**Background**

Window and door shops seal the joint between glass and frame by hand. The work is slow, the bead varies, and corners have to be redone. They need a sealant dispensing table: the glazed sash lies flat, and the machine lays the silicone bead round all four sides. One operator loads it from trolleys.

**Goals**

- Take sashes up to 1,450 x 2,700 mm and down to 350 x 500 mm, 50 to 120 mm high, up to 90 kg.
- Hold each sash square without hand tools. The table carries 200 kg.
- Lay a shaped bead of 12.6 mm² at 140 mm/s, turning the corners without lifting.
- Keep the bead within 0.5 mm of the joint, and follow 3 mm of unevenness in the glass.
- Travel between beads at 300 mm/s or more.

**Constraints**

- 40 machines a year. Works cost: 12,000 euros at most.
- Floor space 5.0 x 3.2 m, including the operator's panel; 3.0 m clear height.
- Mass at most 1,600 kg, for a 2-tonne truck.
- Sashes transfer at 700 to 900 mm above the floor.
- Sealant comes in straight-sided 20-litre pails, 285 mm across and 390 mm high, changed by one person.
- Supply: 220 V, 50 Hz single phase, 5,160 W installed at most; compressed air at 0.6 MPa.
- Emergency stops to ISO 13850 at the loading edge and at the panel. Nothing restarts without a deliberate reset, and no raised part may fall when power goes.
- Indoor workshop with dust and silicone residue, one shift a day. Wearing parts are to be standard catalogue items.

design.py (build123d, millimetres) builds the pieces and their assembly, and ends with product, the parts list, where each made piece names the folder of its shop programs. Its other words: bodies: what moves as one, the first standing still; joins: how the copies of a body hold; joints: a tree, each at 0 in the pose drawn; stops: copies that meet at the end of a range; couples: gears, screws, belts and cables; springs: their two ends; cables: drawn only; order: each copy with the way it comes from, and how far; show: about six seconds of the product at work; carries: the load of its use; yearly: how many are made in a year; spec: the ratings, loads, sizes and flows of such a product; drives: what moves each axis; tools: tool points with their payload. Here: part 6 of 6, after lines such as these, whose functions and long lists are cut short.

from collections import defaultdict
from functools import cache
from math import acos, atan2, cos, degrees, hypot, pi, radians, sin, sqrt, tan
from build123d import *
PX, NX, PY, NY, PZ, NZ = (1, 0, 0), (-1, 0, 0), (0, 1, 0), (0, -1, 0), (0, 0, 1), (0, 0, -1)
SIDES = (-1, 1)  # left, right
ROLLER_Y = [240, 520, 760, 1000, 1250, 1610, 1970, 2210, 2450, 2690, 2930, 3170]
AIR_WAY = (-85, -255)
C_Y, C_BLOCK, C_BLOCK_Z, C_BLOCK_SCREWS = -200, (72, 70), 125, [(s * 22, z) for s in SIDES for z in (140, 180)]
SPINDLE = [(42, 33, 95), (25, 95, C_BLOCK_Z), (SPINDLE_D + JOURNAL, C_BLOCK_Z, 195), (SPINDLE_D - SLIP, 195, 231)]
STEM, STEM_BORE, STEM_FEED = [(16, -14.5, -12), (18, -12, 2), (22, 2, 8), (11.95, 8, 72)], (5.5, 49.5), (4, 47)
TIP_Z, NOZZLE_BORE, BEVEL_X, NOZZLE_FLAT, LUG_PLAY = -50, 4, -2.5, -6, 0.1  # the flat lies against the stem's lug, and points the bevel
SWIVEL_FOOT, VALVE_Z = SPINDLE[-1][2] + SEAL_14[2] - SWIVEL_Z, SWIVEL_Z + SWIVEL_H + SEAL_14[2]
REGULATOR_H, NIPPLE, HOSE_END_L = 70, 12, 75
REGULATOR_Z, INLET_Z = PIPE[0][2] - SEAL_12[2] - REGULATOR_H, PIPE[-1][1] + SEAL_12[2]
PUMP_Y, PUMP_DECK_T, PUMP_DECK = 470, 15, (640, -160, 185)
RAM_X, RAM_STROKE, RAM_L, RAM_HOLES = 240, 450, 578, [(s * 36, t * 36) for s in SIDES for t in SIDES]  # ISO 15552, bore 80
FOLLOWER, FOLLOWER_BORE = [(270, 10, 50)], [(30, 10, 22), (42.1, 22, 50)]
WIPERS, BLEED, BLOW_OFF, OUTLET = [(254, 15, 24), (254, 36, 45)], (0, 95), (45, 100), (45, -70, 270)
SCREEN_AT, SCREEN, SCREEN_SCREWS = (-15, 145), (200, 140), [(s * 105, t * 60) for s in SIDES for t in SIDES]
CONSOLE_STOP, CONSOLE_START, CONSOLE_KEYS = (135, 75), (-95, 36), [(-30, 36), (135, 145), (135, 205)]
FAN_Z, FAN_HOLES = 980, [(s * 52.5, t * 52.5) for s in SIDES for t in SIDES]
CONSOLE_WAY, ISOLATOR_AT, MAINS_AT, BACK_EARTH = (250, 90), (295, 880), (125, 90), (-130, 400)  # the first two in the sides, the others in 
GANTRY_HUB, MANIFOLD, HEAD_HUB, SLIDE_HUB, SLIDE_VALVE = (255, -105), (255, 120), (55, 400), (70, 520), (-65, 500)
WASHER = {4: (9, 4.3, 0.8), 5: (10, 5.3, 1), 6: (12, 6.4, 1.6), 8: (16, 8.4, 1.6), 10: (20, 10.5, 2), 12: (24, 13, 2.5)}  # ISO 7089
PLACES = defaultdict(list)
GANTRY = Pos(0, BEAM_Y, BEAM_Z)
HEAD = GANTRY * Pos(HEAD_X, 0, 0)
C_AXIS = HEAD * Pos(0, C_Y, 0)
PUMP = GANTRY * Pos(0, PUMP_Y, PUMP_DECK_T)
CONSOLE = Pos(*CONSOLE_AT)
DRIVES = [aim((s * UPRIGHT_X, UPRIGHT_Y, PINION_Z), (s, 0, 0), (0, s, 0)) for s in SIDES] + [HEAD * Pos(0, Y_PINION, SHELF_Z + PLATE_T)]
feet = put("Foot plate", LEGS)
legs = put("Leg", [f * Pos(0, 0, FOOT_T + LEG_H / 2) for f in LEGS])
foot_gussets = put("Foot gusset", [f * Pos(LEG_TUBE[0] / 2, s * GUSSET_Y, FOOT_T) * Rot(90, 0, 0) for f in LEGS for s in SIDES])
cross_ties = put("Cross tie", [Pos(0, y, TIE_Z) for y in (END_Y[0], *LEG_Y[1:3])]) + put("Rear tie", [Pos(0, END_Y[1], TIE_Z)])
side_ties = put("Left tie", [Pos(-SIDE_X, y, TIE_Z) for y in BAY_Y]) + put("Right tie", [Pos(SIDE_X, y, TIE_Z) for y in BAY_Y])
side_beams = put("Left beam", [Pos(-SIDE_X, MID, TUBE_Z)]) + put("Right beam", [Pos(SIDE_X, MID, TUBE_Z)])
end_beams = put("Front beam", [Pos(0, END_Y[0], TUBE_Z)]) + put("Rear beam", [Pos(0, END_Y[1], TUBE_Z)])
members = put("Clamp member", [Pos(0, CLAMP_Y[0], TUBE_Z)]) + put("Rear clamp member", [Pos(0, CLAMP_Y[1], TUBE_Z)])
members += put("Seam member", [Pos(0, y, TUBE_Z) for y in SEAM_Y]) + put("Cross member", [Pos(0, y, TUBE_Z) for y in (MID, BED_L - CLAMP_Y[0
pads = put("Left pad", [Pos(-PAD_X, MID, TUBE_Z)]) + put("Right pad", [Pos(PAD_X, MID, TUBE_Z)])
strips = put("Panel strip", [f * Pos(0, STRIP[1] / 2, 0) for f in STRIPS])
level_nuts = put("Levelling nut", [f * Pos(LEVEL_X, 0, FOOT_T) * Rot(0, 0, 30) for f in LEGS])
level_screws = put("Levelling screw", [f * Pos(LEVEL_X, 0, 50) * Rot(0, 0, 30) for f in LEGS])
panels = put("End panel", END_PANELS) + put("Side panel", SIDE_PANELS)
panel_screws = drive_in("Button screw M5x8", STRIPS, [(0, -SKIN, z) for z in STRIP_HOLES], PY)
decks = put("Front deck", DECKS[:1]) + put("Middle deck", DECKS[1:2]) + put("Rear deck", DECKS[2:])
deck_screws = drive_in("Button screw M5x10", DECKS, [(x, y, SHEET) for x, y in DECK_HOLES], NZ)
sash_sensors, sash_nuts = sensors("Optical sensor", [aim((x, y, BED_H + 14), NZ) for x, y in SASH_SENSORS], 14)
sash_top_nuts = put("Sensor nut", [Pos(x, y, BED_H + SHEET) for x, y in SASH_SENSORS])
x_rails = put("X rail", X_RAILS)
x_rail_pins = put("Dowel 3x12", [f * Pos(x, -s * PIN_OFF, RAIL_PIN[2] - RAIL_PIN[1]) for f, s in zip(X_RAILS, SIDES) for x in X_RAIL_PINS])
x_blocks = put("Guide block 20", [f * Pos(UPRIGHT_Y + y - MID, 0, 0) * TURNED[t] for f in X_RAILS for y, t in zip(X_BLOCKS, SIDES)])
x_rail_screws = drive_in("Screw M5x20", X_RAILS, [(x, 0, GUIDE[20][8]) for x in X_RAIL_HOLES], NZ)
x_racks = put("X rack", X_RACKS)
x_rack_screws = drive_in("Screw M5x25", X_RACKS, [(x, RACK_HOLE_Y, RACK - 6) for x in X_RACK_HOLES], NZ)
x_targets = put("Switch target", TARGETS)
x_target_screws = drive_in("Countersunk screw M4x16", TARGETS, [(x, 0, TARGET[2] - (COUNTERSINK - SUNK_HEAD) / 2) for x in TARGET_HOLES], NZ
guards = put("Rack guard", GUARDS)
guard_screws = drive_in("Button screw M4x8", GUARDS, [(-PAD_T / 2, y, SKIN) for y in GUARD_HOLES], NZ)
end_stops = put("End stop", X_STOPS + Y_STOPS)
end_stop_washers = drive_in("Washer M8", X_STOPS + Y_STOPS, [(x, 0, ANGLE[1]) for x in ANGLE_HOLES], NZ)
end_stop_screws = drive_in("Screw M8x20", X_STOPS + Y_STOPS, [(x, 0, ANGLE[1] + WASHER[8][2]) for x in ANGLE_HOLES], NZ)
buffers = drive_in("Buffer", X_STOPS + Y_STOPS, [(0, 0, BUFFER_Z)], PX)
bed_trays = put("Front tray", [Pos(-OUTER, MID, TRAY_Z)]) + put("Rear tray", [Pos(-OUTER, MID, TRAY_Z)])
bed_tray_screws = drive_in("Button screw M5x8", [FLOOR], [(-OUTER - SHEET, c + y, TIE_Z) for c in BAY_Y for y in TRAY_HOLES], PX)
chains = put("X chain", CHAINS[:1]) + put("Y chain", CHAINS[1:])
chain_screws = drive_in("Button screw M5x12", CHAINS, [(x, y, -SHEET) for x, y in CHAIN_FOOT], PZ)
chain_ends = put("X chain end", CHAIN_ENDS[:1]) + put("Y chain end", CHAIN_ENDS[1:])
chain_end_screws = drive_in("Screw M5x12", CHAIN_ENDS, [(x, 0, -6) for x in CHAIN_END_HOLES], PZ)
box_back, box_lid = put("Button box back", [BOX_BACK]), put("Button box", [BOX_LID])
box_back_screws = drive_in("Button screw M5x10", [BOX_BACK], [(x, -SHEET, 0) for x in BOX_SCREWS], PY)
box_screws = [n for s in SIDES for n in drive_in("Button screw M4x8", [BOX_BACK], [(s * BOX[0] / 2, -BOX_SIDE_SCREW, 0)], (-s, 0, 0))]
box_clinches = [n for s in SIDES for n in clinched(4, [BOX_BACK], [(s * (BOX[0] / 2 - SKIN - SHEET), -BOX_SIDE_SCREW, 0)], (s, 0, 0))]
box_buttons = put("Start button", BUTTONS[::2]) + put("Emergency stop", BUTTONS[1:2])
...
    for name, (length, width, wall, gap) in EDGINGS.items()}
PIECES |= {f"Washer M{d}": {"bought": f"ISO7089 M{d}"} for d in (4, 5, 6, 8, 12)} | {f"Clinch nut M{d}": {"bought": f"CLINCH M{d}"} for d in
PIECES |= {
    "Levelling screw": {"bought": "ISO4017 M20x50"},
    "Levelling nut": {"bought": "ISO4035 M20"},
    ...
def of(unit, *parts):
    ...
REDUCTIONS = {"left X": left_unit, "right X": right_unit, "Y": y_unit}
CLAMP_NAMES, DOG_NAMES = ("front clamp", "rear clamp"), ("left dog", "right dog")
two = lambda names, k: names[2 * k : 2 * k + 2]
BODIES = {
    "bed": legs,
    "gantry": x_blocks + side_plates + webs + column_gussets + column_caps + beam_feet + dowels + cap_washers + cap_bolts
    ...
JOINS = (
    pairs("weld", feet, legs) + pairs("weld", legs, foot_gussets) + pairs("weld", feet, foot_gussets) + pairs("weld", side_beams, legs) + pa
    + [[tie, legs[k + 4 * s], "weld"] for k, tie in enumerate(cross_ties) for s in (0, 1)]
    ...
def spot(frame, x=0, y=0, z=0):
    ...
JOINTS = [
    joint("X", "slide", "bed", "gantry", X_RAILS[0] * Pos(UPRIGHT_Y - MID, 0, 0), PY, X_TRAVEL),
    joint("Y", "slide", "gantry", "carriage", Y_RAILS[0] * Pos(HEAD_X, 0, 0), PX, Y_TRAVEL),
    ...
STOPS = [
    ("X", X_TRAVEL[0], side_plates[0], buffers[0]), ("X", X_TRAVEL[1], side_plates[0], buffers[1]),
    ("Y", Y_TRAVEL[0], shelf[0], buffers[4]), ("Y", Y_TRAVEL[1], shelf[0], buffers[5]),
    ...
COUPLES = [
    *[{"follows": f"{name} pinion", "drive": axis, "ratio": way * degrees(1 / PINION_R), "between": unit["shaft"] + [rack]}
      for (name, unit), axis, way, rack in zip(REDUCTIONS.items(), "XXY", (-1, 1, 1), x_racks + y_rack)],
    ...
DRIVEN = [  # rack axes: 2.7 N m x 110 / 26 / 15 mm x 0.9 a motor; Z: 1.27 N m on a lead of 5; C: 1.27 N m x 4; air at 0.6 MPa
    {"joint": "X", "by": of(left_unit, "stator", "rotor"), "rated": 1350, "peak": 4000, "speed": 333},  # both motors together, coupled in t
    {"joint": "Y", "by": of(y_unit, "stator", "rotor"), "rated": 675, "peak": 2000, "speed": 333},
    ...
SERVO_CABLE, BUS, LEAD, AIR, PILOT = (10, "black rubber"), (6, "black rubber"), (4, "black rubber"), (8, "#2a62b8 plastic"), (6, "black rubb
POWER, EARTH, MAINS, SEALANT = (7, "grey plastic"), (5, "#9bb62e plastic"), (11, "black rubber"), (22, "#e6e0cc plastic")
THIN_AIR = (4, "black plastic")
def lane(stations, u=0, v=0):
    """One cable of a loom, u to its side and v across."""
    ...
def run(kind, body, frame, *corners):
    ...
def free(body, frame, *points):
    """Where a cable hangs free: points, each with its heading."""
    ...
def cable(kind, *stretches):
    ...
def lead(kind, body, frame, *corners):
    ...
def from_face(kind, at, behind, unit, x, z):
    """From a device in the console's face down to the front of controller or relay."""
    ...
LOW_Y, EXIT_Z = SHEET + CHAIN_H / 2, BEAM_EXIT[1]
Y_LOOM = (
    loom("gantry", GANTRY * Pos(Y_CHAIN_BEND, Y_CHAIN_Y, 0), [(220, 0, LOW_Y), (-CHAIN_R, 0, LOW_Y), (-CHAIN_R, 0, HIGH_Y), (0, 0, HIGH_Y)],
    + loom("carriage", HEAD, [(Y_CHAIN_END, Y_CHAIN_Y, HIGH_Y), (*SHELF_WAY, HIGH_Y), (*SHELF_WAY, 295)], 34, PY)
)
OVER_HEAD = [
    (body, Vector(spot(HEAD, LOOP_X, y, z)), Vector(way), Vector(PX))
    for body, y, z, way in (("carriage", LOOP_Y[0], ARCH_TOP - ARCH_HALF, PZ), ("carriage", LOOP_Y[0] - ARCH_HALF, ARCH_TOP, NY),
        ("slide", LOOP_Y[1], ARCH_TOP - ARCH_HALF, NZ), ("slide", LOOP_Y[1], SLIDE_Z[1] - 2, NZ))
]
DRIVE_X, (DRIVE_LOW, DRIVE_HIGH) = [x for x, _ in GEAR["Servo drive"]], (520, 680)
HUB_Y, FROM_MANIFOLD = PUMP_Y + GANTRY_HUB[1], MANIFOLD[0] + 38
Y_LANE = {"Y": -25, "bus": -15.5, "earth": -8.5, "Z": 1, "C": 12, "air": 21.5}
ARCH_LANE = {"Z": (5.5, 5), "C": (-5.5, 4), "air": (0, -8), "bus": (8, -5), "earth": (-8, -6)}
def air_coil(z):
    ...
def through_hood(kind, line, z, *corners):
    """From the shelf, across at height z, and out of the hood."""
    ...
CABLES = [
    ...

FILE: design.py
    cable(PILOT, free("gantry", PUMP, ((280, 112, 140), PZ), *air_coil(224)[:9]), free("ram", PUMP, *air_coil(224)[9:], ((160, 170, 430), (-1, -0.5, 2))),
        run(PILOT, "ram", PUMP, (120, 150, 470), (*BLOW_OFF, 470), (*BLOW_OFF, FOLLOWER[0][2] + WASHER[10][2] + 32))),
    cable(PILOT, run(PILOT, "gantry", GANTRY, (FROM_MANIFOLD, PUMP_Y + MANIFOLD[1], PUMP_DECK_T + 105), (385, PUMP_Y + MANIFOLD[1], PUMP_DECK_T + 105),
        (385, 211.5, 70), (300, 211.5, LOW_Y), (190, 211.5, LOW_Y)), lane(Y_LOOM, Y_LANE["air"]), through_hood(PILOT, "air", 433), lane(OVER_HEAD, *ARCH_LANE["air"]),
        run(PILOT, "slide", HEAD, (-58, -195, 555), (-58, -195, 522), (-58, -163, 522))),
    lead(PILOT, "slide", HEAD, (-55, -148, 465), (-55, -148, 430), (72, -160, 430), (72, C_Y, 395), (72, C_Y, VALVE_Z + 54)),
    cable(THIN_AIR, free("slide", HEAD, ((30, C_Y - 24, INLET_Z + 37), NY), ((62, -292, 640), NZ), ((-22, -292, 405), NX),
        ((-104, -294, 600), PZ), ((-100, -294, 645), PZ), ((-92, -274, 666), (1, 3, 0))),
        run(PILOT, "slide", HEAD, (*AIR_WAY, 645), (*AIR_WAY, 600), (-92, -200, 560), (-92, -200, 520), (-76, -163, 520))),
    # Console
    lead(MAINS, "bed", CONSOLE, (MAINS_AT[0], 600, 5.5), (MAINS_AT[0], 450, 5.5), (MAINS_AT[0], 450, MAINS_AT[1]), (MAINS_AT[0], ISOLATOR_AT[0], MAINS_AT[1]),
        (MAINS_AT[0], ISOLATOR_AT[0], 740), (155, ISOLATOR_AT[0], 810), (155, ISOLATOR_AT[0], ISOLATOR_AT[1] - 9)),
    lead(MAINS, "bed", CONSOLE, (155, ISOLATOR_AT[0] - 9, ISOLATOR_AT[1]), (155, 225, ISOLATOR_AT[1]), (155, 225, 425), (115, 70, 425), (115, 70, 382.5)),
    lead(MAINS, "bed", CONSOLE, (115, 60, 297.5), (115, 60, 245), (-42, 60, 245), (-42, 60, 285)),
    lead(MAINS, "bed", CONSOLE, (-42, 60, 395), (-42, 60, 440), (-125, 60, 440), (-125, 60, 380)),
    lead(MAINS, "bed", CONSOLE, (-125, 60, 300), (-125, 60, 205)),
    lead(MAINS, "bed", CONSOLE, (-12, 60, 395), (-12, 60, 440), (66, 60, 440), (66, 60, 382.5)),
    *[lead(POWER, "bed", CONSOLE, (x - 10, 77, 190), (x - 10, 135, 190), (x - 10, 135, DRIVE_LOW)) for x in DRIVE_X],
    lead(POWER, "bed", CONSOLE, (72, 102, 315), (95, 205, 315), (95, 205, 740), (130, 205, 810), (130, 142, 810)),
    *[lead(LEAD, "bed", CONSOLE, (a, y, 910), (a, y, 945), (b, y, 945), (b, y, z)) for a, b, y, z in ((115, 70, 110, 900), (140, 0, 60, 910))],
    lead(LEAD, "bed", CONSOLE, (66, 90, 900), (66, 90, 930), (22, 70, 930), (22, 70, 910)),  # safety relay to controller
    *[lead(LEAD, "bed", CONSOLE, (x / 2 - 60, 70, 790), (x / 2 - 60, 70, 765), (x + 10, 70, 705), (x + 10, 70, DRIVE_HIGH)) for x in DRIVE_X],
    *[lead(LEAD, "bed", CONSOLE, (a + 10, 150, DRIVE_HIGH), (a + 10, 150, 705), (b - 10, 150, 705), (b - 10, 150, DRIVE_HIGH)) for a, b in zip(DRIVE_X, DRIVE_X[1:])],
    lead(LEAD, "bed", CONSOLE, (70, 120, 800), (70, 120, DRIVE_HIGH)),  # torque off, and on from drive to drive
    lead(LEAD, "bed", CONSOLE, (130, 120, 790), (130, 120, DRIVE_HIGH)),  # the drives' 24 V, likewise
    lead(LEAD, "bed", CONSOLE, (78, 95, 800), (78, 95, 770), (162, 75, 770), (162, 75, 480)),  # to the brake relay
    lead(LEAD, "bed", CONSOLE, (160, 92, 460), (160, 112, 460), (75, 112, 470), (75, 112, DRIVE_LOW)),  # and on to drive 4
    lead(LEAD, "bed", CONSOLE, (65, 100, 800), (65, 100, 770), (-163, 100, 770), (-163, 100, 340), (-147.5, 100, 340)),
    lead(LEAD, "bed", CONSOLE, (60, 337, FAN_Z), (100, 337, FAN_Z), (135, 120, FAN_Z), (135, 120, 910)),
    from_face(BUS, SCREEN_AT, 35, "Motion controller", -15, 890),
    from_face(LEAD, CONSOLE_STOP, 34, "Safety relay", 74, 880),
    from_face(LEAD, CONSOLE_KEYS[0], 34, "Safety relay", 66, 860),  # reset
    *[from_face(LEAD, at, 34, "Motion controller", x, 870) for at, x in zip((CONSOLE_START, *CONSOLE_KEYS[1:]), (-95, 10, 22))],
]

# Order of assembly


def step(names, way, travel):
    return [{"put": list(names), "from": [round(v, 6) for v in way], "travel": travel}]

def along(names, travel=100, axis="z_dir", way=1):
    """Steps that bring each copy in along its own axis; copies that share a direction go together."""
    sets = defaultdict(list)
    for name in names:
        piece, _, number = name.rpartition("-")
        sets[tuple(round(way * v, 6) + 0 for v in getattr(Plane(PLACES[piece][int(number) - 1]), axis))].append(name)
    return [s for direction, same in sets.items() for s in step(same, direction, travel)]


def first(names):
    return [{"put": list(names)}]


def wound(names):
    return [{"put": list(names), "in_place": "wound"}]


def group(name, steps, way, travel):
    return [{"group": name, "steps": steps}] + step([f"@{name}"], way, travel)


def guide_steps(rails, blocks, screws):
    return [s for k, rail in enumerate(rails) for s in along([rail, *two(blocks, k)])] + along(screws, 60)


def roller_steps(k):
    steps = first([rollers[k], roller_shafts[k]]) + along(two(roller_brackets, k), 30, "x_dir") + along(two(roller_shaft_screws, k), 30)
    return group(f"roller {k + 1}", steps, PZ, 100)


def clamp_steps(k):
    return step([clamp_cylinders[k], clamp_sliders[k]], PZ, 80) + along(clamp_screws[4 * k : 4 * k + 4])


def upright_steps(k):
    out = (SIDES[k], 0, 0)
    steps = first([side_plates[k]]) + step([column_caps[k]], PZ, 30) + step(two(webs, k), out,
        150) + step(two(column_gussets, k), -Vector(out), 100) + (step(dowels, PZ, 30) if k == 0 else [])
    return group(f"upright {k + 1}", steps, out, 200)


def unit_steps(name):
    u, f = REDUCTIONS[name], Plane(DRIVES[list(REDUCTIONS).index(name)])
    out = f.z_dir
    shaft = first(u["cartridge"]) + step([u["inner"][0], u["outer"][0]], -out, 20) + step(u["shaft"], -out,
        100) + step(u["sleeve"], out, 80) + step([u["inner"][1], u["outer"][1]], out, 50)
    shaft += step(u["plate"], -out, 70) + along(u["cartridge_screws"], 30) + step(u["spring"], -f.y_dir, 100) + step(u["block"], -f.y_dir, 80) + along(u["guide"])
    shaft += along(u["key"], 40, "x_dir")
    motor = first(of(u, "stator", "rotor")) + step(u["motor_pulley"], -out, 40) + along(u["set_screw"], 40) + step(u["motor_plate"], -out, 50)
    motor += along(u["motor_screws"], 130) + wound(u["belt"])
    return (group(f"{name} shaft", shaft, out, 300) + along(u["mounts"], 300) + step(u["pulley"], out, 300) + along(u["washer"], 300) + along(u["end_screw"], 300)
            + along(u["standoffs"], 300) + group(f"{name} motor", motor, out, 300) + along(u["plate_washers"], 300) + along(u["plate_screws"], 300))


def earth_steps(point, travel=100):
    return [s for names in point for s in along(names, travel)]


def skirt_steps(k):
    return group(f"skirt {k + 1}", first([skirts[k]]) + along(skirt_clinches[k], 10) + along([skirt_edgings[k]], 10), NZ, 130)


def sensor_steps(barrels, nuts, travel=100):
    return along(barrels, travel) + along(nuts, travel)


BED_STEPS = (
    first(feet[:1]) + step(feet[1:], PZ, 30) + step(legs, PZ, 30) + step(foot_gussets, PZ, 620)
    + step(cross_ties, PZ, 500) + step(side_ties, PZ, 500) + step(strips, PZ, 400)
    + step(side_beams, PZ, 50) + step(end_beams, PZ, 150) + step(members, PZ, 150) + step(pads, PZ, 150) + step(level_nuts, PZ, 100) + along(level_screws)
    + along(bed_hub + clamp_valves) + along(bed_hub_screws + clamp_valve_screws) + along(base_socket + base_plug, 60) + along(base_socket_screws, 60)
    + along(x_rail_pins, 30) + guide_steps(x_rails, x_blocks, x_rail_screws) + along(x_racks) + along(x_rack_screws) + step(guards, PZ, 50) + along(guard_screws)
    + along(x_targets) + along(x_target_screws)
    + along(bed_grommets[1:2], 30) + step(decks, PZ, 50) + along(deck_screws + bed_grommets[2:])
    + along(sash_sensors, 100, way=-1) + along(sash_nuts) + along(sash_top_nuts)
    + clamp_steps(0) + clamp_steps(1) + [s for k in range(len(ROLLER_Y)) for s in roller_steps(k)] + along(roller_screws)
    + step(edge_stops, PZ, 120) + along(edge_stop_washers) + along(edge_stop_screws)
    + [s for k in (0, 1) for s in group(f"pusher {k + 1}", first([pushers[k]]) + step([pusher_pads[k]], PX, 230), PZ, 100)] + along(pusher_screws)
    + group("box back", first(box_back) + along(box_clinches, 10), NY, 50) + along(box_back_screws + bed_grommets[:1])
    + group("button box", first(box_lid) + along(box_buttons, 50) + along(box_nuts), NY, 100) + along(box_screws)
    + along(panels, 100, "y_dir", -1) + along(panel_screws) + step(bed_trays, NX, 150) + along(bed_tray_screws, 150) + along(tray_edging)
    + along(air_unit) + along(air_unit_screws) + earth_steps(bed_earth)
)
BEAM_STEPS = first(beam) + step(beam_pads[:1], PZ, 30) + step(beam_pads[1:], NY, 30) + step(beam_feet + brackets, NZ, 60)
CAP_BOLT_STEPS = [
    {"put": two(names, 3 * k + j), "path": [[0, 0, -45], [way * s * 160, 0, 0]]} for names in (cap_washers, cap_bolts)
        for k, s in enumerate(SIDES) for j, way in enumerate((-1, 1, 1))
]
GANTRY_STEPS = (
    upright_steps(0) + upright_steps(1) + along(x_block_screws, 150) + group("beam", BEAM_STEPS, PZ, 100) + CAP_BOLT_STEPS + sensor_steps(x_switches, x_switch_nuts)
    + along(beam_caps, 30, "x_dir") + along(beam_cap_screws, 30) + along(gland_plate, 30) + along(gland_screws + beam_grommet)
    + along(web_grommets) + [{"put": [name], "path": [[0, 0, -55], [s * 110, 0, 0]]} for name, s in zip(column_grommets, SIDES)]
    + unit_steps("left X") + unit_steps("right X") + skirt_steps(0) + skirt_steps(1) + along(skirt_screws)
    + step(chain_ends[:1], NZ, 60) + along(chain_end_screws[:2], 60)
    + step(chains[:1], NY, 1700) + along(chain_screws[:2], 30) + along(cowls, 160, "x_dir") + along(cowl_screws)
    + along(end_stops[:4]) + along(end_stop_washers[:8]) + along(end_stop_screws[:8]) + along(buffers[:4], 14)
    + along(y_rail_pins, 30) + guide_steps(y_rails, y_blocks, y_rail_screws) + along(y_rack) + along(y_rack_screws) + along(end_stops[4:])
    + along(end_stop_washers[8:]) + along(end_stop_screws[8:]) + along(buffers[4:], 14)
    + step(beam_tray, PY, 200) + along(beam_tray_screws, 150) + step(chains[1:], PZ, 250) + along(chain_screws[2:], 60) + earth_steps(beam_earth, 20)
)
CARRIAGE_STEPS = (
    group("shelf", first(shelf) + along(shelf_edging, 30) + step(chain_ends[1:], NZ, 30) + along(chain_end_screws[2:]), PZ, 100) + along(y_block_screws[:8])
    + step(carriage_plate, NY, 50) + along(y_block_screws[8:] + shelf_screws) + sensor_steps(y_switches, y_switch_nuts)
    + sensor_steps(z_switches[:1], z_switch_nuts[:1]) + unit_steps("Y")
    + sensor_steps(z_switches[1:], z_switch_nuts[1:]) + along(head_hub, 60) + along(head_hub_screws, 60) + earth_steps(carriage_earth, 40)
    + along(riser_dowels) + along(risers) + guide_steps(z_rails, z_blocks, z_rail_screws)
    + step(lower_plate, NZ, 30) + along(lower_screws) + along(z_buffers[:2], 30)
    + group("ball screw", first(ball_screw + ball_nut) + step(nut_block, PZ, 240) + along(nut_screws, 360) + step(tail_inner + tail_outer, NZ, 20), PZ, 530)
    + step(upper_plate, PZ, 60) + along(upper_screws) + along(z_buffers[2:], 30)
    + step(thrust_inner[:1] + thrust_outer[:1], PZ, 60) + step(thrust_inner[1:] + thrust_outer[1:], PZ, 60) + along(screw_locknut) + along(motor_stand) + along(coupling)
    + group("hood", first(hood) + step(hood_cheeks, PZ, 330), PY, 360) + along(hood_screws) + along(hood_grommet, 150)
    + along(z_stator + z_rotor) + along(z_motor_screws, 230) + along(coupling_screws, 120)
)
C_MOTOR_STEPS = first(c_stator + c_rotor) + step(c_motor_pulley, NZ, 40) + along(c_set_screw, 40)
SPINDLE_STEPS = first(spindle) + along(gallery_plugs + passage_plug, 60) + along(slip_rotor + slip_stator, 150) + along(slip_set_screw, 40)
STEM_STEPS = first(stem) + [{"put": stem_seals, "in_place": "opened"}] + along(nozzle_spring)

SLIDE_STEPS = (
    first(spindle_block) + step(c_inner[:1] + c_outer[:1], NZ, 20) + group("spindle", SPINDLE_STEPS, NZ, 120) + along(slip_tab_screw) + along(spindle_spacer, 100)
    + step(c_inner[1:] + c_outer[1:], PZ, 55) + along(spindle_key, 50, "x_dir") + along(spindle_pulley) + along(spindle_locknut) + along(c_belt, 40)
    + group("stem", STEM_STEPS, NZ, 70) + along(stem_pin, 60) + step(sensor_arm, NZ, 100) + along(arm_screw) + along(edge_sensor, 70, way=-1) + along(edge_nut, 40, way=-1)
    + step(nozzle, NZ, 30) + step(union_nut, NZ, 60) + step(slide_plate, PY, 30) + along(spindle_block_screws)
    + step(c_plate, PZ, 440) + along(c_plate_washers) + along(c_plate_screws) + step(strikers, PY, 30) + along(striker_screws, 170)
    + group("C motor", C_MOTOR_STEPS, PZ, 450) + along(c_motor_screws, 420) + sensor_steps(index_switch + height_sensor, index_nut + height_nut, 450)
    + step(fork, PZ, 400) + along(fork_screws, 170)
)
VALVE_STEPS = first(swivel_body + swivel_rotor) + along(swivel_seals[1:], 20) + along(valve, 30) + step(swivel_seals[:1], NZ, 30)
LID_STEPS = first(head_lid) + along(feed_pipe) + step(pipe_nut, NZ, 60) + step(pipe_seals[:1], NZ, 30) + step(regulator, NZ, 40)
HEAD_STEPS = (
    group("slide", SLIDE_STEPS, NY, 100) + along(z_block_washers, 170) + along(z_block_screws + nut_block_screws, 170) + along(slide_hub + slide_valve)
    + along(slide_hub_screws + slide_valve_screws) + earth_steps(slide_earth) + group("valve", VALVE_STEPS, PZ, 420) + along(valve_hose, 300)
    + group("lid", LID_STEPS, PZ, 130) + along(lid_screws + lid_grommets + pipe_seals[1:]) + along(inlet_valve)
    + along(hose_ends[:1]) + step(head_cover, NY, 180) + along(cover_screws)
    + step(belt_guard, NY, 160) + along(belt_guard_screws)
)
PLUNGER_STEPS = first(follower) + [{"put": wipers, "in_place": "opened"}] + along(follower_washers) + along(bleed_plug + blow_off) + along(tie_rods)
PLUNGER_STEPS += group("pump", first(pump) + [{"put": spigot_seal, "in_place": "opened"}], PZ, 100) + along(hose_ends[1:], 400)
PUMP_STEPS = (
    step(pump_deck, PZ, 250) + along(pump_deck_screws, 60) + along(pail_guides + posts + pump_grommets, 250) + along(post_screws, 60) + along(pail_guide_washers, 250)
    + along(pail_guide_screws + gantry_hub + manifold, 250) + along(gantry_hub_screws + manifold_screws, 250)
    + step([ram_cylinders[0], ram_rods[0]], PZ, 250) + step([ram_cylinders[1], ram_rods[1]], PZ, 250) + along(ram_screws) + step(pail, PZ, 700)
    + group("plunger", PLUNGER_STEPS, PZ, 700) + along(dogs, 60) + along(dog_knobs, 60) + along(crosshead) + along(rod_nuts + crosshead_screws)
)
CONSOLE_STEPS = (
    first(plinth) + step(anchor_sleeves, NZ, 40) + [s for k in (0, 1) for s in group(f"console side {k + 1}", first([console_sides[k]]) + along(side_clinches[3 * k : 3 * k + 3], 10), PZ, 30)]
    + group("gear plate", first(gear_plate) + along(gear_clinches, 10), NY, 150) + earth_steps(gear_earth, 380) + along(earth_nut, 150)
    + step(console_front, NY, 300) + along(console_face) + along(console_roof, 100, "y_dir")
    + along(gear, 380) + along(gear_screws, 380) + along(screen + console_keys[:-1] + console_grommet, 60) + along(screen_screws + console_nuts[:-1], 40)
    + group("console back", first(console_back) + along(console_keys[-1:], 60) + along(console_nuts[-1:], 40) + along(back_stud, 20, way=-1) + earth_steps(back_earth) + along(fan) + along(fan_screws) + along(fan_nuts), PY, 150)
    + along(back_screws)
)

SHOW = [
    {"move": {"X": -2150, "Y": -130, **dict.fromkeys(CLAMP_NAMES, 500), **{f"roller {k + 1}": -540 for k in range(len(ROLLER_Y))}}, "seconds": 1.4},
    {"move": {"Z": -100}, "seconds": 0.4},
    *[move for k, side in enumerate(({"X": -2900}, {"Y": -930}, {"X": -2150}, {"Y": -130}))
      for move in ({"move": side, "seconds": 0.7, "steady": True}, {"move": {"C": 90 * (k + 1)}, "seconds": 0.2})],
    {"move": {"Z": 40}, "seconds": 0.4},
    {"move": {"X": 0, "Y": 0, "Z": 0, "C": 0, **dict.fromkeys(CLAMP_NAMES, 0), "ram": RAM_STROKE}, "seconds": 1.4},
    {"move": {"ram": 0}, "seconds": 0.6},
]

product = {
    "name": "Silicone sealing gantry with roller bed",
    "yearly": 40,
    "pieces": PIECES,
    "bodies": BODIES,
    "joins": JOINS,
    "joints": JOINTS,
    "stops": [{"joint": name, "at": at, "between": between} for name, at, *between in STOPS],
    "couples": COUPLES,
    "drives": DRIVEN,
    "tools": [{"on": nozzle[0], "at": spot(C_AXIS, z=TIP_Z), "payload_kg": 2}],
    "springs": [{"copy": nozzle_spring[0], "from": ["nozzle", spot(C_AXIS, z=STEM[2][2])], "to": ["spindle", spot(C_AXIS, z=SPINDLE[0][1])]}],
    "cables": CABLES,
    "order": BED_STEPS + GANTRY_STEPS + CARRIAGE_STEPS + HEAD_STEPS + PUMP_STEPS + group("console", CONSOLE_STEPS, PX, 100),
    "show": SHOW,
    "carries": [{"on": rollers, "newtons": 2000}],
    "spec": {
        "grams": 1400000, "volts": 220, "watts": 5160,
        # A bead of 12.6 mm2 at 140 mm/s takes 106 mL/min; 21 MPa from the pump drive it through the hose, and the regulator leaves 5 MPa at most for the nozzle.
        "flows": [{"of": "silicone sealant", "bar": 200, "in": spot(HOSE_ENDS[0], z=HOSE_END_L - 4), "out": spot(C_AXIS, z=TIP_Z + 8), "bore": NOZZLE_BORE}],
    },
}
